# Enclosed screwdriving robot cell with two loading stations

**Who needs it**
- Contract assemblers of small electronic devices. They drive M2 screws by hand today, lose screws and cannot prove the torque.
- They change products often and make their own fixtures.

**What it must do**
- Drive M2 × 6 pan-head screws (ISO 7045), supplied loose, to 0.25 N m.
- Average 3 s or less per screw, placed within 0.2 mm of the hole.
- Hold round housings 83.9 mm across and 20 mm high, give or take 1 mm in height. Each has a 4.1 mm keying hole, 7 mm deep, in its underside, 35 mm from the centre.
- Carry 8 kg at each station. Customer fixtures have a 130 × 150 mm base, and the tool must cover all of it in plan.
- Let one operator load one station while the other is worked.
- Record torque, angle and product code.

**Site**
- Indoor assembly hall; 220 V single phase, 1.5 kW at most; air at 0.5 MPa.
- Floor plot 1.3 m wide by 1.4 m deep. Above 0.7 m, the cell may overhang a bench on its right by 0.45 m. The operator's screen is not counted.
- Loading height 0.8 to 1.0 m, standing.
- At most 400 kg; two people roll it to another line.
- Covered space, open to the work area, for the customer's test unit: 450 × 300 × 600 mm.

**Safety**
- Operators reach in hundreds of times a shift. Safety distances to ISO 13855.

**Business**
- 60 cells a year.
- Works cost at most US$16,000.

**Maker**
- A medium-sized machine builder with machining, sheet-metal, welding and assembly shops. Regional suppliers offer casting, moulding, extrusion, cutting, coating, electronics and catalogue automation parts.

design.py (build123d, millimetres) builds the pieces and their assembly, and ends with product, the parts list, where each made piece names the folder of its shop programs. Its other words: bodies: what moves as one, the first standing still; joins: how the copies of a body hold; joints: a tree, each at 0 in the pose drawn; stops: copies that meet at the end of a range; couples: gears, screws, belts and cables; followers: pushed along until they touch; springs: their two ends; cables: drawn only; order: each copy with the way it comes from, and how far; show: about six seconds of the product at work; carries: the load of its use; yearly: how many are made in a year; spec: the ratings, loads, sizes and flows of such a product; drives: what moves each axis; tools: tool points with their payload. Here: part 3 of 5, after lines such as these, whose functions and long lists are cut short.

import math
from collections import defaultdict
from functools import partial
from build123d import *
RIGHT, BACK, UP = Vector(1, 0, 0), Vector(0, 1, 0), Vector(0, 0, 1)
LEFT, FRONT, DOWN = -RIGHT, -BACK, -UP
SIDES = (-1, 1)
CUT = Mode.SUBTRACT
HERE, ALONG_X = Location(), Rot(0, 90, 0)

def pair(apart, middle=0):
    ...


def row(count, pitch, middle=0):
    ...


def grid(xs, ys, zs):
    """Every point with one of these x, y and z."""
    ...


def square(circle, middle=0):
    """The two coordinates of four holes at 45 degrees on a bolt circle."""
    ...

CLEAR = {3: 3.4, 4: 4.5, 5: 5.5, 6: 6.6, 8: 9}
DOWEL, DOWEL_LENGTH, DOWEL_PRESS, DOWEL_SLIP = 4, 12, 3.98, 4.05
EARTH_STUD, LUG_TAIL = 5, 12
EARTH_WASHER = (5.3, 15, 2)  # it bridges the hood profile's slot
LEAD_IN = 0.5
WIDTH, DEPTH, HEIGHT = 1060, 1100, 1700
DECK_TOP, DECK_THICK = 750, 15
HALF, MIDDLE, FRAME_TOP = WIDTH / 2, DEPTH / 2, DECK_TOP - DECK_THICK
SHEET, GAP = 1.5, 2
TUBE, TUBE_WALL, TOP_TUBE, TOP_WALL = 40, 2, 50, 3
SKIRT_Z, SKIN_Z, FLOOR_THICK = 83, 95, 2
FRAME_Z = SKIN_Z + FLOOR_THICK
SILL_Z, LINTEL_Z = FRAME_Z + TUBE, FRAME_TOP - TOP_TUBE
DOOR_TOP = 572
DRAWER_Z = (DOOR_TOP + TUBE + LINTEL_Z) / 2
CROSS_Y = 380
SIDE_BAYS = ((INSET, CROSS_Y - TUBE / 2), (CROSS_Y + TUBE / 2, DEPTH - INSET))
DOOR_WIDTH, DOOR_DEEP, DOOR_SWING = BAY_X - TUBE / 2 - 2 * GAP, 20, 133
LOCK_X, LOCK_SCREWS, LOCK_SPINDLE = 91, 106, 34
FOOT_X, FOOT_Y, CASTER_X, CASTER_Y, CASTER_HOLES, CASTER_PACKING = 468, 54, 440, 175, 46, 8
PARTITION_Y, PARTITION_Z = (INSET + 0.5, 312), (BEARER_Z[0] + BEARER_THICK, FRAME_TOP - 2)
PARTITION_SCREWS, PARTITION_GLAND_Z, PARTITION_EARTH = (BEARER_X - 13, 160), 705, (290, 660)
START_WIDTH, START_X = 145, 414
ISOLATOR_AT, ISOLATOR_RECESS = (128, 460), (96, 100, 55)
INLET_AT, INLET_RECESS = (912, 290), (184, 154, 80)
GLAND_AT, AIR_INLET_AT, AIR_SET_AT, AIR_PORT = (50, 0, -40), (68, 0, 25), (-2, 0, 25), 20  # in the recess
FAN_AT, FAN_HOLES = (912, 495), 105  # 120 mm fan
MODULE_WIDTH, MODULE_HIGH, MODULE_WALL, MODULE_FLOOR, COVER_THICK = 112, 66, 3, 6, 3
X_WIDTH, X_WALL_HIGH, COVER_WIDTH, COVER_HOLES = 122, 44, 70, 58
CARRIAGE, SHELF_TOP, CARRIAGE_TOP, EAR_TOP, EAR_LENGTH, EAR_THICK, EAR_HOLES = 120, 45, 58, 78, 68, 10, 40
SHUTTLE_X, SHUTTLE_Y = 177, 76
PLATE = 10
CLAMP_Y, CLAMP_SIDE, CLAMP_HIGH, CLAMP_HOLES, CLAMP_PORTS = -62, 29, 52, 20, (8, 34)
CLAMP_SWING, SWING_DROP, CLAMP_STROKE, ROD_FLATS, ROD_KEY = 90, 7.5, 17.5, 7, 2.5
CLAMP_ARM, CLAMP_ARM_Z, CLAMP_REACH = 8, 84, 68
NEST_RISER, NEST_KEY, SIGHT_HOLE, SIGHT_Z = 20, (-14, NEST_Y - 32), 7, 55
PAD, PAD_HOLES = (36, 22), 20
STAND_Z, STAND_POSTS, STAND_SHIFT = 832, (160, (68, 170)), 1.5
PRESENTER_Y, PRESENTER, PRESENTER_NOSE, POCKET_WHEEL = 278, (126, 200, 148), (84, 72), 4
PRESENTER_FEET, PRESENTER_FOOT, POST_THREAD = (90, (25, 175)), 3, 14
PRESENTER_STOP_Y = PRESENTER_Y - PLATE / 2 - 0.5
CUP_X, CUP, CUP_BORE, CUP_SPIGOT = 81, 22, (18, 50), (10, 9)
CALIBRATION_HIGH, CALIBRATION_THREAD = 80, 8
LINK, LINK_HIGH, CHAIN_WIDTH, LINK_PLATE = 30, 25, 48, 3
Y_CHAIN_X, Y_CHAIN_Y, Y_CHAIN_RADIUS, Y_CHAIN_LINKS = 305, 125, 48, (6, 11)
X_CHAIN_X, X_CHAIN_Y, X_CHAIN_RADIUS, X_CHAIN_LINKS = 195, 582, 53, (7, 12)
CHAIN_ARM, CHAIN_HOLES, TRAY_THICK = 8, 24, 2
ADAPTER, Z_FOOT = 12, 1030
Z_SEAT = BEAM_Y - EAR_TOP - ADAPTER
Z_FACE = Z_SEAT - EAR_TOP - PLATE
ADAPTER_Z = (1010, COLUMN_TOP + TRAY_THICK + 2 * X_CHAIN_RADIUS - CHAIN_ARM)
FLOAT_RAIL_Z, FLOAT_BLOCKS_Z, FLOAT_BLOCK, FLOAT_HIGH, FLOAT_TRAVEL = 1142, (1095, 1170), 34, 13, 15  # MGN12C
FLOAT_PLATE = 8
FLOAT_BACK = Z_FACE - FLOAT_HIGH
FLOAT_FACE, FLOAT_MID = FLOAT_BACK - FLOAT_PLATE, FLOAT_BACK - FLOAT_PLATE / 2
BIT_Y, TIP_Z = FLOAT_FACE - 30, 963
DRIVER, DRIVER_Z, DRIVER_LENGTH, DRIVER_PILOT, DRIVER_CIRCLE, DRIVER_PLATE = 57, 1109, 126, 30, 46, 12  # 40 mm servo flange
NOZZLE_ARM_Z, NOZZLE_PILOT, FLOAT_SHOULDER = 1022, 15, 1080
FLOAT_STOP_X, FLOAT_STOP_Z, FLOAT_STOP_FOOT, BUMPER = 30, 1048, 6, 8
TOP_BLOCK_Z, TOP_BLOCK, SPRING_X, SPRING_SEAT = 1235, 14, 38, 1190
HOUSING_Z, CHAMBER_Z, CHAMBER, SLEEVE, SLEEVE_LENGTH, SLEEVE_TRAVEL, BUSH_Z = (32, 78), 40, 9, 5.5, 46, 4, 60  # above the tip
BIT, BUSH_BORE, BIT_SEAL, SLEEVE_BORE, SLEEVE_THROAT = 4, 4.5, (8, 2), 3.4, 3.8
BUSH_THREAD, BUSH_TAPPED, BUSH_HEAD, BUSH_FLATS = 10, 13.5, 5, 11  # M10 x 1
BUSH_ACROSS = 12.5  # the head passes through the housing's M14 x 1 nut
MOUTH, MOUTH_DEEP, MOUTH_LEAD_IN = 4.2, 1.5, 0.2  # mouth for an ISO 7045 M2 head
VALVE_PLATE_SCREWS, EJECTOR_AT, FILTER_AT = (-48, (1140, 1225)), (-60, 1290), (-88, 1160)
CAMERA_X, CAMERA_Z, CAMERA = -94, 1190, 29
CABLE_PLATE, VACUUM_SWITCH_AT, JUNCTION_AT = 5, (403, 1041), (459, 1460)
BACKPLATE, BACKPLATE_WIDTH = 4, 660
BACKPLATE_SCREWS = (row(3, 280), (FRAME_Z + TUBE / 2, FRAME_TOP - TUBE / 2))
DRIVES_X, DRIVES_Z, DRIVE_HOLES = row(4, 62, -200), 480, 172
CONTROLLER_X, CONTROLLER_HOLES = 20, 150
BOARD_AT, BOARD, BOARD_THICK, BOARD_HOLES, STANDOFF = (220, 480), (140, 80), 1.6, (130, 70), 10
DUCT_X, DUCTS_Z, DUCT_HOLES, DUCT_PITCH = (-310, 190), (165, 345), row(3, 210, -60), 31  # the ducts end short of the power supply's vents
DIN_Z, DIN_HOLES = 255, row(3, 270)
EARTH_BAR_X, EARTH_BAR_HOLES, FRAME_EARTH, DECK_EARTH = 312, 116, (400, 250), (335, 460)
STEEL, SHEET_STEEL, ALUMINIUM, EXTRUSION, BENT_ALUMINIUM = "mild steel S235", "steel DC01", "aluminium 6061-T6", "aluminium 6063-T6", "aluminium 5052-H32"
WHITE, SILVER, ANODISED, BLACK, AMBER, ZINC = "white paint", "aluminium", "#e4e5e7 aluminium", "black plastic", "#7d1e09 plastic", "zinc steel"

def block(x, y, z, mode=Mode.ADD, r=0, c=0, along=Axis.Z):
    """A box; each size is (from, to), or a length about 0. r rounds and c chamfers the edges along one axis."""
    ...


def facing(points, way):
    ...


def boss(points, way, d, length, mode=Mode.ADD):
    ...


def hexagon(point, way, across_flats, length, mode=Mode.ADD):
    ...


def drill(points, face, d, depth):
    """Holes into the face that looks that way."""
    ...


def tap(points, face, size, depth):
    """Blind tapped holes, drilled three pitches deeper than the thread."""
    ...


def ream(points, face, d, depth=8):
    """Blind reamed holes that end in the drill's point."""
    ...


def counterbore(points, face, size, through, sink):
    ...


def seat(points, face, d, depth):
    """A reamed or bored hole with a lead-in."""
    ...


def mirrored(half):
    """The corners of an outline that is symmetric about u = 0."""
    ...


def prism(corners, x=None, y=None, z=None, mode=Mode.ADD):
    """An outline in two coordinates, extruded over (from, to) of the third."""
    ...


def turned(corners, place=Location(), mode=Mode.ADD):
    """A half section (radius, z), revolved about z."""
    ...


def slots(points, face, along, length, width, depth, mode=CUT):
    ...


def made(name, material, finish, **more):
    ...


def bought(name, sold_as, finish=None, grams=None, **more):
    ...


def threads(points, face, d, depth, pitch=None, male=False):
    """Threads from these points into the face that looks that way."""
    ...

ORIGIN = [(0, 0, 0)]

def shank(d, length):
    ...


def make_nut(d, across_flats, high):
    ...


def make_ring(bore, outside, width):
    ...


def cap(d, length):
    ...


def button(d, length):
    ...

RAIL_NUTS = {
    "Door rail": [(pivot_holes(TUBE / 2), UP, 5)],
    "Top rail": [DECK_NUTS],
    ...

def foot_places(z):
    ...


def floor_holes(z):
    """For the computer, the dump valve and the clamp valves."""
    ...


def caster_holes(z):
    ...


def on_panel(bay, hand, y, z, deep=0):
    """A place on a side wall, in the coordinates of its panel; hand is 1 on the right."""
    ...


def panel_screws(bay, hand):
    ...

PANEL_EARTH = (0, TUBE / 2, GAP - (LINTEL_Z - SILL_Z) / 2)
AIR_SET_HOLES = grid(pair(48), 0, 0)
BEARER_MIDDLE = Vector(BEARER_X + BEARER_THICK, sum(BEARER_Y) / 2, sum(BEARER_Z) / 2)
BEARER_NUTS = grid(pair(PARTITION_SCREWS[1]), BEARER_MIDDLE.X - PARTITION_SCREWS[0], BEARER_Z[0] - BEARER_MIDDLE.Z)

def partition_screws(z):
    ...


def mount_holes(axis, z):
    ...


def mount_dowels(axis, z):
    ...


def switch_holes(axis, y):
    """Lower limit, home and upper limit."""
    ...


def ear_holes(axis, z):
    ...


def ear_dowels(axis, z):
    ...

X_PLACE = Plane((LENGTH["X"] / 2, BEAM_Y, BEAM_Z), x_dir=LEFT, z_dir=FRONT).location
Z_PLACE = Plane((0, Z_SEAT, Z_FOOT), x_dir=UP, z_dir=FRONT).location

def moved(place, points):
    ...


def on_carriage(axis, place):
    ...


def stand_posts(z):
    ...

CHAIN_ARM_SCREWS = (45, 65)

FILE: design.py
@made("Y chain arm", ALUMINIUM, SILVER)
def make_y_chain_arm():
    reach = Y_CHAIN_X - SHUTTLE_X
    with BuildPart() as arm:
        block((CHAIN_ARM_SCREWS[0] - 10, reach + CHAIN_WIDTH / 2), 24, (0, CHAIN_ARM), r=3)
        drill(grid(CHAIN_ARM_SCREWS, 0, 0), DOWN, CLEAR[5], CHAIN_ARM)
        drill(grid(pair(CHAIN_HOLES, reach), 0, 0), DOWN, 4, CHAIN_ARM)
    return arm.part


CLAMP = "swing clamp air cylinder, bore 16, rod 8, 90 degrees in 7.5 mm and then 10 mm straight, with two flow valves and a reed switch"
FLOW_VALVE_X, FLOW_VALVE_ELBOW, PISTON_Z = CLAMP_SIDE / 2 + 13, 14, 8 + CLAMP_STROKE


@bought("Clamp cylinder", CLAMP, SILVER, 130)
def make_clamp_cylinder():
    with BuildPart() as cylinder:
        block(CLAMP_SIDE, CLAMP_SIDE, (0, CLAMP_HIGH), c=2)
        block(CLAMP_SIDE + 1, CLAMP_SIDE + 1, (CLAMP_HIGH - 5, CLAMP_HIGH), c=2)
        boss((0, 0, CLAMP_HIGH), UP, 14, 13)
        for z in CLAMP_PORTS:
            turned([(0, 0), (5, 0), (5, 8), (6, 8), (6, 19), (2, 19), (2, 25), (4, 25), (4, 30), (0, 30)], Pos(CLAMP_SIDE / 2, 0, z) * ALONG_X)
            boss((FLOW_VALVE_X, 0, z), FRONT, 9, FLOW_VALVE_ELBOW)
        drill(grid(pair(CLAMP_HOLES), pair(CLAMP_HOLES), 0), DOWN, CLEAR[3], CLAMP_HIGH)
        boss((0, 0, 8), UP, 16, CLAMP_STROKE + 8, CUT)
        boss((0, 0, 8), UP, 8.05, 60, CUT)
    return cylinder.part


bought("Clamp piston", CLAMP, SILVER, 4)(partial(make_ring, 8.05, 15.95, 8))


@bought("Clamp rod", CLAMP, "blackened steel", 22, threads=threads([(0, 0, CLAMP_ARM_Z + ROD_KEY)], UP, 5, 12))
def make_clamp_rod():
    top = CLAMP_ARM_Z + ROD_KEY
    with BuildPart() as rod:
        boss((0, 0, top), DOWN, 8, top - PISTON_Z)
        for side in SIDES:
            block((side * ROD_FLATS / 2, side * 5), 8, (CLAMP_ARM_Z - 1, top), CUT)
        drill((0, 0, top), UP, 5, 12)
    return rod.part


@made("Clamp arm", "aluminium 7075-T6", ANODISED)
def make_clamp_arm():
    length, width = PAD
    with BuildPart() as arm:
        block((-11, CLAMP_REACH + length / 2), width, (0, CLAMP_ARM), r=3)
        block(ROD_FLATS + 0.1, width, (0, ROD_KEY), CUT)  # keys it to the rod's flats; the rod's end bears here with up to 290 MPa
        drill(ORIGIN, DOWN, CLEAR[5], CLAMP_ARM)
        drill(grid(pair(PAD_HOLES, CLAMP_REACH), 0, 0), DOWN, 4, CLAMP_ARM)
    return arm.part


@made("Clamp pad", "acetal (POM)", "#dfe5d5 plastic")
def make_clamp_pad():
    with BuildPart() as pad:
        block(*PAD, (-PLATE, 0), r=3)
        counterbore(grid(pair(PAD_HOLES), 0, -PLATE), DOWN, 4, PLATE, 5)
    return pad.part


SENSOR_LUG = 1.5


@bought("Work sensor", "miniature side-view photoelectric sensor, background suppression at 30 mm, 24 V 0.5 W, on a bracket", SILVER, 10)
def make_work_sensor():
    with BuildPart() as sensor:
        block(8, (-4, 10), (0, SENSOR_LUG), r=2)
        boss((0, 10, 0), UP, 12, 13)
        boss((0, 10, SIGHT_Z - CLAMP_HIGH), BACK, 4, 7)  # lens
        drill(ORIGIN, DOWN, CLEAR[3], SENSOR_LUG)
    return sensor.part


# ---------------------------------------------------------------- screw presenter


def presenter_feet(z):
    return grid(pair(PRESENTER_FEET[0]), [PRESENTER_Y + y for y in PRESENTER_FEET[1]], z)


def presenter_dowels(z):
    return presenter_feet(z)[::2]


def presenter_stop_screws(z):
    return grid(pair(16), PRESENTER_STOP_Y, z)


@made("Stand post", ALUMINIUM, SILVER)
def make_stand_post():
    with BuildPart() as post:
        boss(ORIGIN, UP, 16, STAND_Z - DECK_TOP)
        chamfer(post.edges().filter_by(GeomType.CIRCLE), LEAD_IN)
        tap(ORIGIN, DOWN, 6, POST_THREAD)
        tap((0, 0, STAND_Z - DECK_TOP), UP, 6, POST_THREAD)
    return post.part


@made("Stand plate", ALUMINIUM, SILVER)
def make_stand_plate():
    """The slots bring the presenter's pocket under the bit; the presenter lifts off its two dowels and goes back to the same place."""
    with BuildPart() as plate:
        prism(mirrored([(72, PRESENTER_Y - 12), (CUP_X + 12, PRESENTER_Y + 9), (CUP_X + 12, PRESENTER_Y + PRESENTER[1], 6)]), z=(0, PLATE))
        slots(stand_posts(PLATE), UP, BACK, CLEAR[6] + 2 * STAND_SHIFT, CLEAR[6], PLATE)
        drill(presenter_dowels(0), DOWN, DOWEL_PRESS, PLATE)
        drill((-CUP_X, BIT_Y, 0), DOWN, CUP_SPIGOT[0], PLATE)
        drill(presenter_stop_screws(0) + [(CUP_X, BIT_Y, 0)], DOWN, CLEAR[4], PLATE)
    return plate.part


@made("Presenter stop", ALUMINIUM, SILVER)
def make_presenter_stop():
    with BuildPart() as stop_block:
        prism(mirrored([(14, 0), (14, 20, 3)]), y=pair(PLATE))
        tap(grid(pair(16), 0, 0), DOWN, 4, 8)
    return stop_block.part


CUP_FOOT = [(CUP_SPIGOT[0] / 2 - 0.1 - LEAD_IN, -CUP_SPIGOT[1]), (CUP_SPIGOT[0] / 2 - 0.1, LEAD_IN - CUP_SPIGOT[1]), (CUP_SPIGOT[0] / 2 - 0.1, 0), (CUP / 2 - LEAD_IN, 0), (CUP / 2, LEAD_IN)]


@made("Reject cup", ALUMINIUM, SILVER)
def make_reject_cup():
    """Stands on its spigot, and lifts out to be emptied."""
    high = PRESENTER_NOSE[1]
    with BuildPart() as cup:
        turned([(0, -CUP_SPIGOT[1]), *CUP_FOOT, (CUP / 2, high - LEAD_IN), (CUP / 2 - LEAD_IN, high), (0, high)])
        drill((0, 0, high), UP, *CUP_BORE)
    return cup.part


@made("Calibration post", ALUMINIUM, SILVER)
def make_calibration_post():
    """After a change, the bit is set down on it to zero the height probe."""
    with BuildPart() as post:
        boss(ORIGIN, UP, CUP, CALIBRATION_HIGH)
        chamfer(post.edges().filter_by(GeomType.CIRCLE), LEAD_IN)
        tap(ORIGIN, DOWN, 4, CALIBRATION_THREAD)
    return post.part


FEEDER = "rotary screw presenter for M1 to M5, 24 V 10 W, with screw-ready output and two 4 mm location holes"


def presenter_side():
    (_, deep, high), (nose, low) = PRESENTER, PRESENTER_NOSE
    return [(PRESENTER_Y, PRESENTER_FOOT), (PRESENTER_Y, low, 6), (PRESENTER_Y + nose, low), (PRESENTER_Y + nose, high, 5), (PRESENTER_Y + deep, high, 3), (PRESENTER_Y + deep, PRESENTER_FOOT)]


@bought("Presenter", FEEDER, "#ebe7dc paint", 2300)
def make_presenter():
    width, deep, high = PRESENTER
    with BuildPart() as case:
        prism(presenter_side(), x=pair(width))
        block(width - 20, (PRESENTER_Y + 100, PRESENTER_Y + deep - 8), (high, high + 2), r=4)  # hopper lid
        boss((30, PRESENTER_Y + deep - 30, high), UP, 12, 6)
        for place in facing(grid(row(3, 25), PRESENTER_Y, 26), FRONT):
            turned([(0, 0), (5, 0), (5, 1), (3, 2.5), (1.5, 2.5), (1.5, 1), (0, 1)], place)
        boss(presenter_feet(0), UP, 16, PRESENTER_FOOT)
        seat(presenter_dowels(0), DOWN, DOWEL_SLIP, 8)
    return case.part


def make_presenter_side(side):
    with BuildPart() as cover:
        prism(presenter_side(), x=pair(2))
        drill(grid(1, row(7, 13, PRESENTER_Y + 137), row(5, 10, 102)), RIGHT, 6, 2)
        boss([(side, PRESENTER_Y + y, z) for y, z in ((94, 140), (176, 140), (193, 108))], RIGHT * side, 5.5, 1.2)  # screw heads
    return cover.part


for _name, _side in zip(("Presenter left side", "Presenter right side"), SIDES):
    bought(_name, FEEDER, "#1d1f27 paint", 200)(partial(make_presenter_side, _side))


@bought("Presenter separator", FEEDER, "stainless steel", 150)
def make_presenter_separator():
    nose, low = PRESENTER_NOSE
    with BuildPart() as separator:
        block(70, (PRESENTER_Y - 2, PRESENTER_Y + nose), (low, low + 2), r=5)
        block(30, (PRESENTER_Y - 2, PRESENTER_Y), (low - 32, low))
        drill(grid(pair(15), PRESENTER_Y - 2, pair(15, low - 20)), FRONT, 3.5, 2)
        boss((0, BIT_Y + 15, low), UP, 36, POCKET_WHEEL)
        with Locations((0, BIT_Y + 15)), PolarLocations(15, 4):
            drill((0, 0, low + POCKET_WHEEL), UP, 2.2, 3)
        block((4, 22), (PRESENTER_Y + 44, PRESENTER_Y + nose), (low, low + 20))  # head guide
        boss(grid(22, (PRESENTER_Y + 54, PRESENTER_Y + 70), low + 13), RIGHT, 5.5, 3)
        boss(grid(pair(54), (PRESENTER_Y + 10, PRESENTER_Y + 45), low), UP, 6, 4)
    return separator.part


@bought("Presenter keypad", FEEDER, "#27305e plastic", 10)
def make_presenter_keypad():
    with BuildPart() as keypad:
        block(46, (-1, 0), 35, r=2, along=Axis.Y)
        boss(grid(row(4, 10), -1, -11), FRONT, 7, 1)
    return keypad.part


@bought("Presenter display", FEEDER, "#f0222c plastic", 5)
def make_presenter_display():
    with BuildPart() as display:
        block(34, (-2, -1), (-2, 14))
    return display.part


# ---------------------------------------------------------------- head


def camera_holes(y):
    return grid(CAMERA_X, y, pair(22, CAMERA_Z))


def chain_arm_screws(z):
    return grid(pair(50), Z_SEAT + ADAPTER / 2, z)


def tie_anchors(y):
    return grid(65.5, y, (1030, 1098, 1188, 1222))


@bought("Tie anchor", "screw-on cable tie anchor 8 x 18 for M4", BLACK, 1)
def make_tie_anchor():
    with BuildPart() as anchor:
        block(8, (-2, 0), (-4, 14), r=3, along=Axis.Y)
        block(8, (-5, -2), (5, 11))
        block(8, (-3.6, -2), (6, 10), CUT)
        drill(ORIGIN, BACK, CLEAR[4], 2)
    return anchor.part

@made("Adapter plate", ALUMINIUM, SILVER)
def make_adapter_plate():
    low, high = ADAPTER_Z
    lug = [(-70, CAMERA_Z + 22, 7), (CAMERA_X - 14, CAMERA_Z + 22, 3), (CAMERA_X - 14, CAMERA_Z - 22, 3), (-70, CAMERA_Z - 22, 7)]
    with BuildPart() as plate:
        prism([(-70, low), (70, low), (70, high), (-70, high), *lug], y=(Z_SEAT, Z_SEAT + ADAPTER))
        counterbore(moved(on_carriage("X", X_PLACE), ear_holes("X", EAR_TOP + ADAPTER)), FRONT, 5, ADAPTER, 5.5)
        drill(moved(on_carriage("X", X_PLACE), ear_dowels("X", EAR_TOP + ADAPTER)), FRONT, DOWEL_SLIP, ADAPTER)
        drill(moved(Z_PLACE, mount_holes("Z", 0)), FRONT, 6, ADAPTER)
        drill(moved(Z_PLACE, mount_dowels("Z", 0)), FRONT, DOWEL_PRESS, ADAPTER)
        drill(camera_holes(Z_SEAT), FRONT, CLEAR[3], ADAPTER)
        drill(tie_anchors(Z_SEAT), FRONT, 4, ADAPTER)
        tap(chain_arm_screws(high), UP, 5, 10)
    return plate.part


@made("X chain arm", ALUMINIUM, ANODISED)
def make_x_chain_arm():
    with BuildPart() as arm:
        prism(mirrored([(34, Z_SEAT + 0.5), (34, Z_SEAT + 24), (15, Z_SEAT + 60, 20), (15, X_CHAIN_Y + CHAIN_WIDTH / 2, 3)]), z=(0, CHAIN_ARM))
        drill(chain_arm_screws(0), DOWN, CLEAR[5], CHAIN_ARM)
        drill(grid(0, pair(CHAIN_HOLES, X_CHAIN_Y), 0), DOWN, 4, CHAIN_ARM)
    return arm.part


def cable_plate_screws(out):
    return moved(Z_PLACE, switch_holes("Z", -MODULE_WIDTH / 2 - out))


def vacuum_switch_screws(x):
    return grid(x, VACUUM_SWITCH_AT[0], pair(16, VACUUM_SWITCH_AT[1]))


def junction_screws(x):
    return grid(x, pair(22, JUNCTION_AT[0]), JUNCTION_AT[1])


@made("Cable plate", BENT_ALUMINIUM, ANODISED)
def make_cable_plate():
    front, x = Z_SEAT - MODULE_HIGH + 2, MODULE_WIDTH / 2
    with BuildPart() as plate:
        prism([(front, 1020, 2), (Z_SEAT - 1, 1020, 2), (Z_SEAT - 1, 1432, 2), (Z_SEAT + 44, 1432, 2), (Z_SEAT + 44, 1560, 2), (front, 1560, 2)], x=(x, x + CABLE_PLATE))
        drill(cable_plate_screws(0) + junction_screws(x), LEFT, CLEAR[3], CABLE_PLATE)
        drill(vacuum_switch_screws(x), LEFT, 3, CABLE_PLATE)
        slots(grid(x, front + 27, row(5, 51, 1412)), LEFT, BACK + UP, 32, 4, CABLE_PLATE)  # for cable ties
    return plate.part


def float_rail_holes(y):
    return grid(0, y, row(7, 25, FLOAT_RAIL_Z))


def top_block_screws(y):
    return grid(pair(40), y, TOP_BLOCK_Z + TOP_BLOCK / 2)


def float_stop_screws(y):
    return grid(pair(13, FLOAT_STOP_X), y, FLOAT_STOP_Z)


@made("Z plate", ALUMINIUM, SILVER)
def make_z_plate():
    """It passes in front of the presenter's hopper."""
    with BuildPart() as plate:
        prism(mirrored([(43, 1040, 3), (43, 1120, 7), (54, 1120, 2), (54, 1500, 3)]), y=(Z_FACE, Z_FACE + PLATE))
        slots([(0, Z_FACE, 1449)], FRONT, UP, 70, 14, PLATE)
        drill(grid(pair(COVER_HOLES), Z_FACE, 1357), FRONT, 7, PLATE)  # with the head 31 lower, the Z cover's upper screws come out through these
        counterbore(moved(on_carriage("Z", Z_PLACE), ear_holes("Z", EAR_TOP + PLATE)), FRONT, 5, PLATE, 5.5)
        drill(moved(on_carriage("Z", Z_PLACE), ear_dowels("Z", EAR_TOP + PLATE)), FRONT, DOWEL_SLIP, PLATE)
        drill(float_rail_holes(Z_FACE), FRONT, 3, PLATE)
        drill(top_block_screws(Z_FACE), FRONT, 5, PLATE)
        drill(float_stop_screws(Z_FACE) + grid(VALVE_PLATE_SCREWS[0], Z_FACE, VALVE_PLATE_SCREWS[1]), FRONT, 4, PLATE)
    return plate.part


def float_rail_section(play=0):
    return mirrored([(6 + play, 0), (6 + play, -4), (5 + play, -5), (6 + play, -6), (6 + play, -8 - play)])


@bought("Float rail", "miniature linear guide rail MGN12, 170 long", "steel", 110)
def make_float_rail():
    with BuildPart() as rail:
        prism(float_rail_section(), z=pair(170, FLOAT_RAIL_Z))
        drill(float_rail_holes(-8), FRONT, 3.5, 8)
        drill(float_rail_holes(-8), FRONT, 6, 4.5)
    return rail.part


FLOAT_BLOCK_HOLES = grid(pair(20), -FLOAT_HIGH, pair(15))


@bought("Float block", "miniature linear guide block MGN12C", "steel", 34, threads=threads(FLOAT_BLOCK_HOLES, FRONT, 3, 4))
def make_float_block():
    with BuildPart() as runner:
        block(27, (-FLOAT_HIGH, -3), FLOAT_BLOCK)
        prism(float_rail_section(0.03), z=pair(FLOAT_BLOCK), mode=CUT)
        drill(FLOAT_BLOCK_HOLES, FRONT, 3, 4)
    return runner.part


def float_block_screws(y):
    return [(x, y, middle + z) for middle in FLOAT_BLOCKS_Z for x, _, z in FLOAT_BLOCK_HOLES]


def driver_plate_screws(y):
    return grid(pair(50), y, DRIVER_Z - DRIVER_PLATE / 2)


def driver_plate_dowels(y):
    return grid(pair(36), y, DRIVER_Z - DRIVER_PLATE / 2)


def nozzle_arm_screws(z):
    return grid(pair(8), FLOAT_MID, z)


def nozzle_arm_dowels(z):
    return grid(pair(20), FLOAT_MID, z)


@made("Float plate", ALUMINIUM, SILVER)
def make_float_plate():
    foot, top = NOZZLE_ARM_Z + PLATE, TOP_BLOCK_Z - FLOAT_TRAVEL
    with BuildPart() as plate:
        prism([(-14, foot), (14, foot), (14, FLOAT_SHOULDER, 7), (43, FLOAT_SHOULDER), (43, SPRING_SEAT), (SPRING_X - 11, SPRING_SEAT, 7), (SPRING_X - 11, top),
               (-33, top), (-33, FLOAT_SHOULDER), (-14, FLOAT_SHOULDER, 7)], y=(FLOAT_FACE, FLOAT_BACK))
        counterbore(float_block_screws(FLOAT_FACE), FRONT, 3, FLOAT_PLATE, 3.3)
        drill(driver_plate_screws(FLOAT_FACE), FRONT, CLEAR[5], FLOAT_PLATE)
        drill(driver_plate_dowels(FLOAT_FACE), FRONT, DOWEL_PRESS, FLOAT_PLATE)
        tap(nozzle_arm_screws(foot), DOWN, 4, 8)
        ream(nozzle_arm_dowels(foot), DOWN, DOWEL_PRESS)
        ream((SPRING_X, FLOAT_MID, SPRING_SEAT), UP, DOWEL_SLIP, FLOAT_TRAVEL + 4)
    return plate.part


@made("Float stop", ALUMINIUM, SILVER)
def make_float_stop():
    top = FLOAT_SHOULDER - BUMPER
    with BuildPart() as stop_block:
        block(pair(24, FLOAT_STOP_X), (Z_FACE - FLOAT_STOP_FOOT, Z_FACE), (FLOAT_STOP_Z - 7, top))
        block(pair(24, FLOAT_STOP_X), (FLOAT_FACE - 1, Z_FACE), (top - 14, top))
        drill(float_stop_screws(Z_FACE), BACK, CLEAR[4], FLOAT_STOP_FOOT)
        drill((FLOAT_STOP_X, FLOAT_MID, top), UP, 4, 14)
    return stop_block.part


@bought("Float bumper", f"urethane bumper {BUMPER} x {BUMPER} with M4 stud", "black rubber", 2, threads=threads(ORIGIN, UP, 4, 8, male=True))
def make_float_bumper():
    with BuildPart() as bumper:
        turned(shank(4, 8) + [(BUMPER / 2, 0), (BUMPER / 2, BUMPER, 1), (0, BUMPER)])
    return bumper.part


@made("Top block", ALUMINIUM, SILVER, threads=threads([(SPRING_X, FLOAT_MID, TOP_BLOCK_Z)], DOWN, 5, TOP_BLOCK))
def make_top_block():
    """Upper stop of the float; it carries the spring guide and the height probe."""
    with BuildPart() as top:
        block((-30, SPRING_X + 8), (FLOAT_FACE - 1, Z_FACE), (TOP_BLOCK_Z, TOP_BLOCK_Z + TOP_BLOCK), c=1)
        counterbore(top_block_screws(FLOAT_FACE - 1), FRONT, 5, Z_FACE - FLOAT_FACE + 1, 5.5)
        drill((SPRING_X, FLOAT_MID, TOP_BLOCK_Z), DOWN, 5, TOP_BLOCK)
        drill((0, FLOAT_MID, TOP_BLOCK_Z), DOWN, 6, TOP_BLOCK)
    return top.part


GUIDE_PIN = TOP_BLOCK_Z + TOP_BLOCK - SPRING_SEAT + 3
SPRING_GUIDE = [(0, -GUIDE_PIN), (1.4, -GUIDE_PIN), (1.9, LEAD_IN - GUIDE_PIN), (1.9, -13), (2.5, -12.4), (2.5, -2), (1.9, -2), (1.9, 0), (8, 0), (8, 27), (7, 28), (0, 28)]


@made("Spring guide", "stainless steel 303", "stainless steel", threads=threads([(0, 0, -2)], UP, 5, 11, male=True))
def make_spring_guide():
    with BuildPart() as guide:
        turned(SPRING_GUIDE)
    return guide.part


# 17 to 31 N; with the float's 15 N, and less the 5 N that the sleeve takes, the bit presses with 27 to 41 N
FLOAT_SPRING = {"wire": 0.8, "outer": 6.5, "active_coils": 24, "free_length": 63, "fitted_length": TOP_BLOCK_Z - SPRING_SEAT}
# 4 to 6 N; a vacuum of 80 kPa draws the sleeve in with 1.9 N
SLEEVE_SPRING = {"wire": 0.6, "outer": 8.2, "active_coils": 5, "free_length": 22, "fitted_length": BUSH_Z - SLEEVE_LENGTH}


def coil(spring):
    return make_ring(spring["outer"] - 2 * spring["wire"], spring["outer"], spring["fitted_length"])


@made("Float spring", "spring steel", "steel")
def make_float_spring():
    return coil(FLOAT_SPRING)


@made("Sleeve spring", "stainless steel 304", "stainless steel")
def make_sleeve_spring():
    return coil(SLEEVE_SPRING)


PROBE = "pencil displacement sensor with sprung plunger, stroke 20, 24 V 1 W"


@bought("Height probe", PROBE, "stainless steel", 85, threads=threads(ORIGIN, UP, 6, 12, male=True))
def make_height_probe():
    with BuildPart() as probe:
        turned([(1.55, -12), (3, -12), (3, 0), (5, 0), (5, 14), (6, 14), (6, 96), (7, 96), (7, 114), (4, 114), (4, 126), (0, 126), (0, 30), (1.55, 30)])
        block((-15, -5), 9, (76, 88))  # status lamp
    return probe.part


@bought("Probe plunger", PROBE, "steel", 2)
def make_probe_plunger():
    with BuildPart() as plunger:
        boss((0, 0, 8), DOWN, 3, 8 + TOP_BLOCK + FLOAT_TRAVEL)
    return plunger.part


def driver_holes(z):
    return grid(square(DRIVER_CIRCLE), square(DRIVER_CIRCLE), z)


HEAD_EARTH = (-33, BIT_Y, DRIVER_Z - DRIVER_PLATE / 2)


@made("Driver plate", ALUMINIUM, SILVER)
def make_driver_plate():
    with BuildPart() as plate:
        prism(mirrored([(28, BIT_Y - 32), (33, BIT_Y - 27), (33, FLOAT_FACE)]), z=(DRIVER_Z - DRIVER_PLATE, DRIVER_Z))
        with Locations((0, BIT_Y)):
            seat((0, 0, DRIVER_Z), UP, DRIVER_PILOT, DRIVER_PLATE)
            drill(driver_holes(DRIVER_Z), UP, CLEAR[4], DRIVER_PLATE)
        tap(driver_plate_screws(FLOAT_FACE), BACK, 5, 10)
        ream(driver_plate_dowels(FLOAT_FACE), BACK, DOWEL_SLIP)
        tap(HEAD_EARTH, LEFT, 5, 11)
    return plate.part


SCREWDRIVER = "servo screwdriver motor 100 W 0.32 N m, peak 0.95 N m, 3000 rpm, with encoder and 4 mm bit chuck"


@bought("Driver body", SCREWDRIVER, "#0a6fae paint", 620)
def make_driver_body():
    with BuildPart() as body:
        block(DRIVER, DRIVER, (12, DRIVER_LENGTH - 5), c=3)
        boss((0, 0, 12), UP, 12.1, 80, CUT)
        boss((0, 0, 29.9), UP, 27, 45.2, CUT)
    return body.part


@bought("Driver flange", SCREWDRIVER, "black paint", 90, threads=threads(driver_holes(0), DOWN, 4, 10))
def make_driver_flange():
    with BuildPart() as flange_plate:
        block(DRIVER, DRIVER, (0, 12), c=3)
        boss(ORIGIN, DOWN, DRIVER_PILOT - 0.02, 3)
        drill((0, 0, 12), UP, 12.1, 15)
        drill(driver_holes(0), DOWN, 4, 10)
    return flange_plate.part


@bought("Driver cap", SCREWDRIVER, "black paint", 60)
def make_driver_cap():
    with BuildPart() as lid:
        block(DRIVER, DRIVER, (DRIVER_LENGTH - 5, DRIVER_LENGTH), c=3)
        turned([(0, 0), (8, 0), (8, 42), (6, 44), (6, 60), (0, 60)], Pos(0, 0, DRIVER_LENGTH))  # keyed round plug, with its nut and ribbed relief
        hexagon((0, 0, DRIVER_LENGTH + 2), UP, 19, 10)
        boss(grid(0, 0, row(4, 4, DRIVER_LENGTH + 51)), UP, 15, 2)
    return lid.part


CHUCK_Z, BIT_SCREW = 36, (0, -6, -32)


@bought("Driver rotor", SCREWDRIVER, "steel", 180, threads=threads([BIT_SCREW], FRONT, 3, 4))
def make_driver_rotor():
    with BuildPart() as rotor:
        turned([(BIT / 2, -CHUCK_Z), (6, -CHUCK_Z), (6, -28), (8, -28), (8, -4), (6, -4), (6, 30), (13, 30), (13, 75), (6, 75), (6, 90), (0, 90), (0, 20 - CHUCK_Z), (BIT / 2, 20 - CHUCK_Z)])
        block((0.5, 3), 5, (15 - CHUCK_Z, 20 - CHUCK_Z))  # drives the bit's flat
        drill(BIT_SCREW, FRONT, 3, 6)
    return rotor.part


@bought("Bit", "screwdriver bit PH0, 4 mm half-moon shank, hardened", "steel", 10)
def make_bit():
    top = DRIVER_Z - CHUCK_Z + 20 - TIP_Z
    with BuildPart() as bit:
        turned([(0, 2), (0.4, 2), (1.25, 4), (1.25, 52), (BIT / 2, 54), (BIT / 2, top), (0, top)])
        block((0.5, 3), 5, (top - 5, top), CUT)
        with Locations(*grid(pair(2.5), pair(2.5), 2)):
            block(2, 2, (0, 3), CUT)
    return bit.part


@made("Nozzle arm", ALUMINIUM, SILVER)
def make_nozzle_arm():
    """Stays on its dowels: for a new bit, the nozzle's nut comes off and the nozzle drops out of its pilot."""
    with BuildPart() as arm:
        prism(mirrored([(14, BIT_Y - 14, 8), (14, FLOAT_BACK)]), z=(0, PLATE))
        seat((0, BIT_Y, 0), DOWN, NOZZLE_PILOT, PLATE)
        drill(nozzle_arm_screws(0), DOWN, CLEAR[4], PLATE)
        drill(nozzle_arm_dowels(0), DOWN, DOWEL_SLIP, PLATE)
    return arm.part


PORT_Z, PORT_FLAT, PILOT_Z = 50, 8, NOZZLE_ARM_Z - TIP_Z
HOUSING = [(8, HOUSING_Z[0]), (9, HOUSING_Z[0] + 1), (9, PILOT_Z), (NOZZLE_PILOT / 2 - 0.01, PILOT_Z), (NOZZLE_PILOT / 2 - 0.01, PILOT_Z + 7),
           (6.3, PILOT_Z + 7), (6.3, PILOT_Z + 9), (7, PILOT_Z + 9), (7, HOUSING_Z[1] - 0.7), (6.3, HOUSING_Z[1])]


@made("Vacuum housing", "stainless steel 303", "stainless steel", threads=threads([(0, 0, HOUSING_Z[1])], UP, 14, 10, 1, male=True) + threads([(0, 0, HOUSING_Z[1])], UP, BUSH_THREAD, BUSH_TAPPED, 1))
def make_vacuum_housing():
    with BuildPart() as housing:
        turned([(0, HOUSING_Z[0]), *HOUSING, (0, HOUSING_Z[1])])
        drill((0, 0, HOUSING_Z[1]), UP, CHAMBER, HOUSING_Z[1] - CHAMBER_Z)
        drill((0, 0, HOUSING_Z[1]), UP, BUSH_THREAD, BUSH_TAPPED)
        drill((0, 0, CHAMBER_Z), UP, SLEEVE, CHAMBER_Z)
        block((-10, -PORT_FLAT), 20, pair(12, PORT_Z), CUT)
        drill((-PORT_FLAT, 0, PORT_Z), LEFT, 5, PORT_FLAT)
    return housing.part


SLEEVE_OUTSIDE = [(SLEEVE / 2 - 0.07, 0), (SLEEVE / 2 - 0.02, LEAD_IN), (SLEEVE / 2 - 0.02, CHAMBER_Z), (CHAMBER / 2 - 0.03, CHAMBER_Z), (CHAMBER / 2 - 0.03, SLEEVE_LENGTH)]


@made("Vacuum sleeve", "phosphor bronze", "nickel")
def make_vacuum_sleeve():
    with BuildPart() as sleeve:
        turned([(0, 0), *SLEEVE_OUTSIDE, (0, SLEEVE_LENGTH)])
        drill(ORIGIN, DOWN, SLEEVE_BORE, SLEEVE_LENGTH)
        turned([(0, 0), (MOUTH / 2 + MOUTH_LEAD_IN, 0), (MOUTH / 2, MOUTH_LEAD_IN), (MOUTH / 2, MOUTH_DEEP), (0, MOUTH_DEEP)], mode=CUT)
        drill((0, 0, SLEEVE_LENGTH), UP, SLEEVE_THROAT, SLEEVE_LENGTH / 2)
    return sleeve.part


BUSH_OUTSIDE = [(3.2, SLEEVE_LENGTH + SLEEVE_TRAVEL), (3.2, BUSH_Z), (CHAMBER / 2 - 0.3, BUSH_Z), (CHAMBER / 2 - 0.02, BUSH_Z + LEAD_IN), (CHAMBER / 2 - 0.02, BUSH_Z + 6),
                (BUSH_THREAD / 2, BUSH_Z + 6 + LEAD_IN), (BUSH_THREAD / 2, HOUSING_Z[1] - 2), (4.3, HOUSING_Z[1] - 2), (4.3, HOUSING_Z[1]), (BUSH_ACROSS / 2, HOUSING_Z[1]), (BUSH_ACROSS / 2, HOUSING_Z[1] + BUSH_HEAD)]


@made("Seal bush", "phosphor bronze", "bronze", threads=threads([(0, 0, HOUSING_Z[1] - 2)], UP, BUSH_THREAD, 10, 1, male=True))
def make_seal_bush():
    """Runs clear of the bit and holds its seal, seats the spring and stops the sleeve. It screws out, so that a worn sleeve can be changed."""
    with BuildPart() as bush:
        turned([(0, BUSH_OUTSIDE[0][1]), *BUSH_OUTSIDE, (0, BUSH_OUTSIDE[-1][1])])
        drill((0, 0, BUSH_OUTSIDE[-1][1]), UP, BUSH_BORE, 40)
        seat((0, 0, BUSH_OUTSIDE[-1][1]), UP, BIT_SEAL[0], BIT_SEAL[1] + LEAD_IN)
        for side in SIDES:
            block(12, (side * BUSH_FLATS / 2, side * 7), (HOUSING_Z[1] + 1, HOUSING_Z[1] + BUSH_HEAD), CUT)
    return bush.part


bought("Bit seal", "rotary lip seal 4 x 8 x 2, NBR", "black rubber", 0.2, material="rubber")(partial(make_ring, BIT, BIT_SEAL[0] + 0.08, BIT_SEAL[1]))
bought("Housing locknut", "ISO4035 M14x1")(partial(make_nut, 14, 21, 7))


@bought("Vacuum fitting", "push-in fitting M5 for 4 mm tube", "#2a4fb8 plastic", 6, threads=threads(ORIGIN, UP, 5, 3, male=True))
def make_vacuum_fitting():
    with BuildPart() as fitting:
        turned([(1.2, -3), (2.5, -3), (2.5, 0), (4, 0), (4, 6), (5, 6), (5, 18), (6, 18), (6, 21), (2, 21), (2, 8), (1.2, 8)])
    return fitting.part


def valve_screws(y):
    return grid(EJECTOR_AT[0], y, pair(70, EJECTOR_AT[1]))


def filter_screws(y):
    return grid(FILTER_AT[0] + 19, y, pair(14, FILTER_AT[1]))


@made("Valve plate", BENT_ALUMINIUM, SILVER)
def make_valve_plate():
    with BuildPart() as plate:
        block((-76, -42), (Z_FACE - CABLE_PLATE, Z_FACE), (1130, 1340), r=3, along=Axis.Y)
        drill(grid(VALVE_PLATE_SCREWS[0], Z_FACE, VALVE_PLATE_SCREWS[1]), BACK, CLEAR[4], CABLE_PLATE)
        drill(valve_screws(Z_FACE) + filter_screws(Z_FACE), BACK, 3, CABLE_PLATE)
    return plate.part


EJECTOR_PORTS = grid(-12, -11, (-28, -8))


@bought("Vacuum ejector", "vacuum ejector with solenoid valve 24 V 1 W and silencer", "#c9c7c0 plastic", 120, threads=threads(EJECTOR_PORTS, LEFT, 5, 5))
def make_vacuum_ejector():
    with BuildPart() as ejector:
        block(24, (-22, 0), 90, r=2, along=Axis.Y)
        drill(EJECTOR_PORTS, LEFT, 5, 5)
        boss((0, -11, 45), UP, 12, 14)
        drill(grid(0, 0, pair(70)), BACK, CLEAR[3], 22)
    return ejector.part


@bought("Vacuum filter", "in-line vacuum filter for 4 mm tube, with holder", "#cfc8b8 plastic", 25)
def make_vacuum_filter():
    with BuildPart() as strainer:
        turned([(0, -26), (5, -26), (5, -20), (11, -16), (11, 16), (5, 20), (5, 26), (0, 26)], Pos(0, -15, 0))
        block(26, (-28, 0), 10, r=6)
        block((0, 24), (-2.5, 0), 22)
        drill(grid(19, 0, pair(14)), BACK, CLEAR[3], 2.5)
    return strainer.part


GAUGE = "digital vacuum switch 30 x 30, 24 V 1 W, with bracket"


@bought("Vacuum switch", GAUGE, "#e8e8e2 plastic", 45)
def make_vacuum_switch():
    with BuildPart() as switch:
        block((0, 30), (-51, -11), 30, r=2, along=Axis.Y)
        block((0, 2.5), (-11, 6), 26)
        boss((18, -18, 15), UP, 9, 16)
        boss(grid(row(3, 8, 15), -51, -11.5), FRONT, 4, 1)  # keys
        drill(grid(0, 0, pair(16)), LEFT, CLEAR[3], 2.5)
    return switch.part


@bought("Vacuum display", GAUGE, "#3f6a14 plastic", 3)
def make_vacuum_display():
    with BuildPart() as display:
        block((3, 27), (-52, -51), (-8, 11))
    return display.part


@bought("Junction box", "sensor junction box, 8 sockets M8, 24 V 4 A", BLACK, 90, threads=threads(grid(0, pair(22), 0), RIGHT, 3, 6))
def make_junction_box():
    with BuildPart() as case:
        block((-18, 0), 32, (-12, 92), r=3, along=Axis.X)
        boss(grid(-18, pair(14), row(4, 20, 46)), LEFT, 9, 4)
        drill(grid(0, pair(22), 0), RIGHT, 3, 6)
    return case.part


@bought("Camera", "GigE camera 29 x 29 with C-mount lens and ring light, 24 V 6 W", "black paint", 210, threads=threads(grid(0, CAMERA / 2, pair(22)), BACK, 3, 5))
def make_camera():
    with BuildPart() as camera:
        block(CAMERA, CAMERA, 42, c=2)
        turned([(0, -21), (14, -21), (14, -60), (21, -60), (21, -74), (11, -74), (11, -66), (0, -66)])
        drill(grid(0, CAMERA / 2, pair(22)), BACK, 3, 5)
    return camera.part


# ---------------------------------------------------------------- controls


def backplate_holes(y):
    """For the servo drives, the motion controller, the ducts, the earth bar and the DIN rail."""
    return [grid(DRIVES_X, y, pair(DRIVE_HOLES, DRIVES_Z)), grid(CONTROLLER_X, y, pair(CONTROLLER_HOLES, DRIVES_Z)), grid(DUCT_HOLES, y, DUCTS_Z),
            grid(EARTH_BAR_X, y, pair(EARTH_BAR_HOLES, DIN_Z)), grid(DIN_HOLES, y, DIN_Z)]


def board_holes(y):
    return grid(pair(BOARD_HOLES[0], BOARD_AT[0]), y, pair(BOARD_HOLES[1], BOARD_AT[1]))


@made("Backplate", "galvanised steel DX51D", ZINC)
def make_backplate():
    with BuildPart() as plate:
        block(BACKPLATE_WIDTH, (0, BACKPLATE), (FRAME_Z + 5, FRAME_TOP - 5), r=3, along=Axis.Y)
        drill(grid(BACKPLATE_SCREWS[0], 0, BACKPLATE_SCREWS[1]), FRONT, 7, BACKPLATE)
        drill(sum(backplate_holes(0), []), FRONT, 4, BACKPLATE)
        drill(board_holes(0), FRONT, 3, BACKPLATE)
    return plate.part


def make_wall_unit(width, deep, holes):
    """A case with a lug above and below, and its plugs in front."""
    with BuildPart() as unit:
        block(width, (-deep, 0), holes - 16, r=2, along=Axis.Y)
        block(width, (-2, 0), holes + 12)
        for z in row(3, 42):
            block(width / 2, (-deep - 10, -deep), pair(30, z))
        drill(grid(0, 0, pair(holes)), BACK, 5, 2)
    return unit.part


bought("Servo drive", "AC servo drive 220 V 400 W, 2.8 A, peak 9 A, with safe torque off", "#3a3d42 plastic", 900)(partial(make_wall_unit, 44, 150, DRIVE_HOLES))
bought("Motion controller", "motion controller, 4 axes, 32 inputs, 16 outputs, Ethernet, 24 V 10 W", "#5a5e66 paint", 700)(partial(make_wall_unit, 150, 40, CONTROLLER_HOLES))


@bought("Wire duct", "slotted wire duct 40 x 40", "grey plastic", 220)
def make_wire_duct():
    with BuildPart() as duct:
        block(DUCT_X, (-40, 0), 40)
        block(DUCT_X, (-40, -2), 36, CUT)
        with Locations(*grid([DRIVES_X[0] + k * DUCT_PITCH for k in range(16)], 0, 0)):
            block(14, (-40, -8), 40, CUT)
        drill(grid(DUCT_HOLES, 0, 0), BACK, 5, 2)
    return duct.part


@bought("DIN rail", "DIN rail 35 x 7.5, EN 60715", ZINC, 190)
def make_din_rail():
    with BuildPart() as rail:
        block(580, (-7.5, -6.5), 35)
        block(580, (-7.5, 0), 27)
        block(580, (-7.5, -1), 25, CUT)
        drill(grid(DIN_HOLES, 0, 0), BACK, 5, 1)
    return rail.part


def make_rail_unit(width, deep, high):
    """A case that clips on the DIN rail."""
    with BuildPart() as unit:
        block(width, (-deep + 14, -4), high)
        block(width, (-deep, -4), high / 2)
        block(width, (-7.5, -6.5), 35, CUT)
        block(width, (-6.5, -4), 31, CUT)
    return unit.part


# Name: x on the rail, width, depth, height, what is bought, grams
RAIL_UNITS = {
    "Safety relay": (-262, 45, 112, 100, "configurable safety relay 24 V, 24 inputs, 4 two-channel outputs with delay, DIN rail clip", 300),
    "Terminal block": (-169, 100, 48, 56, "terminal strip, 18 ways with earth and five 3 A fuse terminals, 250 V 24 A, DIN rail clip", 200),
    "Contactor pair": (-45, 90, 88, 80, "two contactors 220 V 12 A with 24 V coils, DIN rail clip", 700),
    "Mains filter": (79, 50, 70, 90, "mains filter 250 V 10 A, DIN rail clip", 300),
    "Circuit breaker": (141, 36, 76, 84, "circuit breaker 2-pole 250 V C10 with 30 mA residual trip, DIN rail clip", 230),
    "Power supply": (245, 60, 115, 125, "power supply 220 V to 24 V 10 A 240 W, DIN rail clip", 900),
}
for _name, (_, *_size, _sold_as, _grams) in RAIL_UNITS.items():
    bought(_name, _sold_as, "#c4c6c8 plastic", _grams)(partial(make_rail_unit, *_size))


@made("Output board", "FR4", "green plastic")
def make_output_board():
    with BuildPart() as board:
        block(*BOARD, (0, BOARD_THICK))
        drill(grid(pair(BOARD_HOLES[0]), pair(BOARD_HOLES[1]), 0), DOWN, 3.2, BOARD_THICK)
    return board.part


@bought("Board spacer", "hexagon spacer M3 x 10, male and female", "brass", 2, threads=threads(ORIGIN, UP, 3, 5, male=True) + threads([(0, 0, STANDOFF)], UP, 3, 7))
def make_board_spacer():
    with BuildPart() as spacer:
        hexagon((0, 0, 0), UP, 5.5, STANDOFF)
        boss(ORIGIN, DOWN, 3, 5)
        drill((0, 0, STANDOFF), UP, 3, 7)
    return spacer.part


@bought("Earth lug", "ring terminal M5 for 2.5 mm2, with toothed washer", "tin", 1)
def make_earth_lug():
    with BuildPart() as lug:
        slots([(LUG_TAIL / 2, 0, 1)], UP, RIGHT, LUG_TAIL + 10, 10, 1, Mode.ADD)
        drill(ORIGIN, DOWN, 5.3, 1)
    return lug.part


bought("Earth washer", "toothed earthing washer 5.3 x 15 x 2, hardened", ZINC, 2)(partial(make_ring, *EARTH_WASHER))


@bought("Earth bar", "brass earth bar, 14 screw terminals", "brass", 80)
def make_earth_bar():
    with BuildPart() as bar:
        block(10, (-2, 0), EARTH_BAR_HOLES + 12)
        block(8, (-10, 0), EARTH_BAR_HOLES - 14)
        drill(grid(0, 0, pair(EARTH_BAR_HOLES)), BACK, CLEAR[4], 2)
    return bar.part


@bought("Computer", "fanless industrial computer 220 V 90 W", "#2f3136 paint", 3500)
def make_computer():
    with BuildPart() as computer:
        block(300, 200, (0, 2), r=4)
        block(260, 220, (0, 70), r=4)
        with Locations(*grid(row(12, 20), 0, 70)):
            block(4, 210, (0, 12))
        drill(grid(pair(280), pair(160), 0), DOWN, 5, 2)
    return computer.part


@bought("Dump valve", "two-channel safety exhaust valve with soft start and monitoring, 24 V 3 W, with a take-off port at its inlet", "#c4c6c8 paint", 600)
def make_dump_valve():
    with BuildPart() as valve:
        block(90, 50, (0, 2), r=4)
        block(50, 50, (0, 60), r=3)
        for y in pair(22):
            block((-20, 8), pair(18, y), (60, 100), r=2)
        drill(grid(pair(70), 0, 0), DOWN, 5, 2)
    return valve.part


@bought("Clamp valves", "manifold with two 5/2 solenoid valves 24 V 2.5 W", "#c4c6c8 paint", 450)
def make_clamp_valves():
    with BuildPart() as manifold:
        block(84, 60, (0, 2), r=3)
        block(54, 60, (0, 24))
        for x in pair(24):
            block(pair(18, x), (-35, 65), (24, 52), r=2)
        drill(grid(pair(70), 0, 0), DOWN, 5, 2)
    return manifold.part


@bought("Driver controller", "screwdriver controller 220 V 150 W, with safe torque off and torque and angle records", "#a9a6aa paint", 1500)
def make_driver_controller():
    with BuildPart() as unit:
        block(60, 196, (0, 2), r=4)
        block(80, 160, (0, 150), r=3)
        drill(grid(0, pair(180), 0), DOWN, 6, 2)
    return unit.part


# ---------------------------------------------------------------- putting it together

PLACES, BODIES = defaultdict(list), defaultdict(list, frame=[])
JOINS, JOINTS, STOPS, COUPLES, DRIVES, SPRINGS, CABLES = ([] for _ in range(7))


class Bench:
    """Places copies in coordinates of its own, on one body, and keeps the order in which they go in."""

    def __init__(self, place=Location(), body="frame", steps=None):
        self.place, self.body, self.steps = place, body, [] if steps is None else steps

    def at(self, place=Location(), body=None):
        return Bench(self.place * place, body or self.body, self.steps)

    def aside(self, place=Location(), body=None):
        """A bench for a sub-assembly, which fit() brings in."""
        return Bench(self.place * place, body or self.body)

    def point(self, *point):
        return [round(v, 3) for v in (self.place * Pos(*point)).position]

    def way(self, way):
        return [round(v, 6) for v in (self.place * Pos(way)).position - self.place.position]

    def copy(self, piece, place=Location()):
        PLACES[piece].append(self.place * place)
        name = f"{piece}-{len(PLACES[piece])}"
        BODIES[self.body].append(name)
        return name

    def step(self, names, *path, **more):
        """path: the straight moves from their place outward."""
        self.steps.append({"put": list(names), **({"path": [self.way(move) for move in path]} if path else {}), **more})
        return names

    def put(self, piece, place, *path, **more):
        return self.step([self.copy(piece, place)], *path, **more)[0]

    def put_all(self, piece, places, *path):
        return self.step([self.copy(piece, p if isinstance(p, Location) else Pos(p)) for p in places], *path)

    def unit(self, pieces, place, *path):
        """The parts of one bought unit."""
        return self.step([self.copy(piece, place) for piece in pieces], *path)

    def screw(self, piece, points, face, travel=None, *onward):
        """Screws or nuts that bear on the face that looks that way."""
        return self.put_all(piece, facing(points, face), face * (travel or int(piece.rpartition("x")[2]) + 2), *onward)

    def dowel(self, points, face, into):
        """Dowels pressed half way into that face."""
        pins = self.put_all("Dowel", [p * Pos(0, 0, -DOWEL_LENGTH / 2) for p in facing(points, face)], face * DOWEL_LENGTH)
        join(into, pins, "press")

    def locate(self, points, face, round_into, diamond_into):
        """A round dowel and a diamond pin, for holes that lie far apart."""
        first, second = map(Vector, points)
        self.dowel([first], face, round_into)
        place = Plane(second - face * DOWEL_LENGTH / 2, x_dir=second - first, z_dir=face).location
        join(diamond_into, self.put("Diamond pin", place, face * DOWEL_LENGTH), "press")

    def weld_nuts(self, points, face, size, into):
        """Welded flush with that face."""
        join(into, self.put_all(f"Weld nut M{size}", facing(points, -face), face * 2 * size), "weld")

    def stud(self, point, way, tail, into):
        """An earth stud, clinched through a sheet that way. Gives a bench at its foot."""
        site = self.at(Plane(point, x_dir=tail, z_dir=way).location)
        join(into, site.put("Earth stud", HERE, DOWN * 15), "press")
        return site

    def lug(self, thick=SHEET):
        self.put("Earth lug", Pos(0, 0, thick), UP * 30)
        self.put("Nut M5", Pos(0, 0, thick + 1), UP * 30)

    def fit(self, name, bench, *path):
        self.steps.append({"group": name, "steps": bench.steps})
        self.step([f"@{name}"], *path)

    def joint(self, name, kind, moves, at, axis, limits=None, **more):
        JOINTS.append({"name": name, "type": kind, "on": self.body, "moves": moves, "at": self.point(*at), "axis": self.way(axis), **({"range": list(limits)} if limits else {}), **more})


def join(one, others, how):
    JOINS.extend([other, one, how] for other in ([others] if isinstance(others, str) else others))


def stop(joint, at, *between):
    STOPS.append({"joint": joint, "at": at, "between": list(between)})


cell = Bench()


# Each wall has coordinates of its own: x to the right as seen from outside, y inward, z up
WALLS = {"front": HERE, "right": Pos(HALF, MIDDLE) * Rot(0, 0, 90), "rear": Pos(0, DEPTH) * Rot(0, 0, 180), "left": Pos(-HALF, MIDDLE) * Rot(0, 0, -90)}
HANDS = {-1: "left", 1: "right"}


def fit_rail(bench, piece, place, *path):
    aside = bench.aside(place)
    rail = aside.put(piece, HERE)
    for nuts in RAIL_NUTS[piece]:
        aside.weld_nuts(*nuts, rail)
    bench.fit(rail.lower(), aside, *path)
    return rail

def weld_cabinet():
    """MIG-welded in a jig; the skins are stitch-welded along their edges, and the whole is powder-coated with threads and earth points masked."""
    middle, upright, out = SHEET + TUBE / 2, Rot(0, 90, 0), FRONT * 100
    floor = cell.put("Cabinet floor", Pos(0, 0, SKIN_Z))
    join(floor, cell.put_all("Floor weld nut", sum(floor_holes(SKIN_Z), []), DOWN * 10), "weld")
    earth, posts = cell.stud((*FRAME_EARTH, SKIN_Z), UP, LEFT, floor), {}
    for x, y, z in grid(pair(WIDTH - 2 * middle), (middle, DEPTH - middle), (FRAME_Z + FRAME_TOP) / 2):
        posts[x > 0, y > MIDDLE] = cell.put("Cabinet post", Pos(x, y, z) * Rot(0, 0, 180 * (y > MIDDLE)) * upright, UP * 100)
    join(floor, posts.values(), "weld")
    ends = {"front": [posts[0, 0], posts[1, 0]], "rear": [posts[0, 1], posts[1, 1]], "left": [posts[0, 0], posts[0, 1]], "right": [posts[1, 0], posts[1, 1]]}
    lower, upper, mullions = {}, {}, {}
    for name, place in WALLS.items():
        wall, side = cell.at(place), {"left": -1, "right": 1}.get(name, 0)
        lower[name] = fit_rail(wall, "Lower side rail" if side else "Door rail", Pos(0, middle, FRAME_Z + TUBE / 2), out)
        upper[name] = head = fit_rail(wall, {"front": "Top rail", "rear": "Rear top rail"}.get(name, "Upper side rail"), Pos(0, middle, FRAME_TOP - TOP_TUBE / 2), out)
        rails = [lower[name], head]
        if name == "front":
            head = drawer_rail = fit_rail(wall, "Door rail", Pos(0, middle, DOOR_TOP + TUBE / 2) * Rot(0, 180, 0), out)
            rails.append(head)
        for post in ends[name]:
            join(post, rails, "weld")
        piece, top = ("Door mullion", DOOR_TOP) if name == "front" else ("Cabinet mullion", LINTEL_Z)
        mullions[name] = wall.put(piece, Pos(side * (CROSS_Y - MIDDLE), middle, (SILL_Z + top) / 2) * upright, out)
        join(mullions[name], [lower[name], head], "weld")
        if not side:
            join(mullions[name], wall.put_all("Door keeper", grid(pair(TUBE + 34), DOOR_DEEP, (SILL_Z + top) / 2 + LOCK_SPINDLE), out), "weld")
    for z, rails in zip(BACKPLATE_SCREWS[1], (lower, upper)):
        cross = fit_rail(cell, "Cross rail", Pos(0, CROSS_Y, z), UP * 700)
        join(cross, [rails["left"], rails["right"]], "weld")
        rails["cross"] = cross
    join(floor, lower.values(), "weld")  # stitches of 25 every 150, from inside
    for side in SIDES:
        aside = cell.aside(Pos(side * BEARER_MIDDLE.X, BEARER_MIDDLE.Y, BEARER_MIDDLE.Z) * Rot(0, 0, 90 * side))
        bearer = aside.put("Slide bearer", HERE)
        join(bearer, aside.put_all("Floor weld nut", BEARER_NUTS, DOWN * 10), "weld")
        cell.fit(bearer.lower(), aside, UP * 150)
        join(bearer, [cross, upper["front"]], "weld")
    for x, y, z in foot_places((SKIRT_Z + SKIN_Z) / 2):
        join(floor, cell.put("Foot plate", Pos(x, y, z) * Rot(180 * (y > MIDDLE), 180 * (x < 0), 0), DOWN * 50), "weld")
    join(drawer_rail, cell.put_all("Start plate", grid(pair(2 * START_X), 0, DRAWER_Z - 0.5), out), "weld")
    for name, piece in (("left", "Side skin"), ("right", "Side skin"), ("front", "Front skin"), ("rear", "Rear skin")):
        face = cell.at(WALLS[name]).put(piece, Pos(0, SHEET, 0) * Rot(0, 0, 180) if name == "left" else HERE, out)
        join(face, [*ends[name], lower[name], upper[name]], "weld")
    earth.lug(FLOOR_THICK)


def fit_feet():
    for x, y, z in grid(pair(2 * CASTER_X), (CASTER_Y, DEPTH - CASTER_Y), SKIRT_Z):
        corner = cell.at(Pos(x, y, z - CASTER_PACKING))
        corner.put("Caster packing", HERE, DOWN * 50)
        corner.put("Caster", HERE, DOWN * 50)
        corner.screw(cap(6, 20), caster_holes(-4), DOWN)
    for k, place in enumerate(foot_places(0), 1):
        foot = cell.aside(Pos(place))
        foot.unit(["Levelling foot", "Foot pad"], HERE)
        foot.put("Foot locknut", Pos(0, 0, SKIRT_Z - 8), UP * 70)
        cell.fit(f"foot {k}", foot, DOWN * 80)


def fit_button(bench, piece, x, z, thick):
    """A panel switch through a sheet whose face is y = 0."""
    bench.screw(piece, (x, 0, z), FRONT, 60)
    bench.screw("Button nut", (x, thick, z), BACK, 50)


def fit_side_panels():
    for hand in SIDES:
        for bay, span in enumerate(SIDE_BAYS):
            site = cell.at(WALLS[HANDS[hand]] * Pos(hand * (sum(span) / 2 - MIDDLE), 0, (SILL_Z + LINTEL_Z) / 2))
            bench = site.aside()
            piece = (("Plain panel", "Fan panel"), ("Isolator panel", "Inlet panel"))[hand > 0][bay]
            panel = bench.put(piece, HERE)
            if hand > 0:
                middle, size = (INLET_AT, INLET_RECESS) if bay else (ISOLATOR_AT, ISOLATOR_RECESS)
                recess = bench.at(Pos(on_panel(bay, hand, *middle, SHEET + size[2])) * Rot(0, 0, 180))
                join(panel, recess.put("Inlet recess" if bay else "Isolator recess", HERE, FRONT * 60), "weld")  # TIG
                if bay:
                    outside = recess.at(Pos(0, SHEET, 0))
                    outside.screw("Cable gland", GLAND_AT, BACK, 120)
                    outside.put("Air inlet", Plane(AIR_INLET_AT, x_dir=LEFT, z_dir=BACK).location, BACK * 120)
                    recess.screw("Gland nut", [GLAND_AT, AIR_INLET_AT], FRONT, 30)
                    outside.put("Air set", Pos(AIR_SET_AT), BACK * 120)
                    recess.at(Pos(AIR_SET_AT)).screw(button(4, 8), AIR_SET_HOLES, FRONT)
                else:
                    recess.unit(["Isolator", "Isolator knob"], Pos(0, SHEET, 0), BACK * 130)
                    recess.screw(button(4, 8), grid(pair(58), 0, pair(58)), FRONT)
            if bay:
                fan = bench.at(Pos(on_panel(bay, hand, *FAN_AT)))
                fan.put("Fan", Pos(0, SHEET, 0), BACK * 100)
                fan.screw(button(4, 8), grid(pair(FAN_HOLES), 0, pair(FAN_HOLES)), FRONT)
            bench.stud(PANEL_EARTH, UP, BACK, panel).lug()
            site.fit(piece.lower(), bench, BACK * 46, UP * 700)
            site.screw(button(5, 8), panel_screws(bay, hand), BACK, 110)


def fit_partition():
    (_, back), (low, _), bench = PARTITION_Y, PARTITION_Z, cell.aside()
    partition = bench.put("Drawer partition", Pos(0, sum(PARTITION_Y) / 2, low) * Rot(90, 0, 0))
    bench.stud((PARTITION_EARTH[0], back - SHEET, PARTITION_EARTH[1]), BACK, DOWN, partition).lug()
    bench.screw("Cable gland", (0, back - SHEET, PARTITION_GLAND_Z), FRONT, 30)
    bench.screw("Gland nut", (0, back, PARTITION_GLAND_Z), BACK, 30)
    cell.fit("drawer partition", bench, UP * 150)
    cell.screw(button(4, 8), partition_screws(low + SHEET), UP)
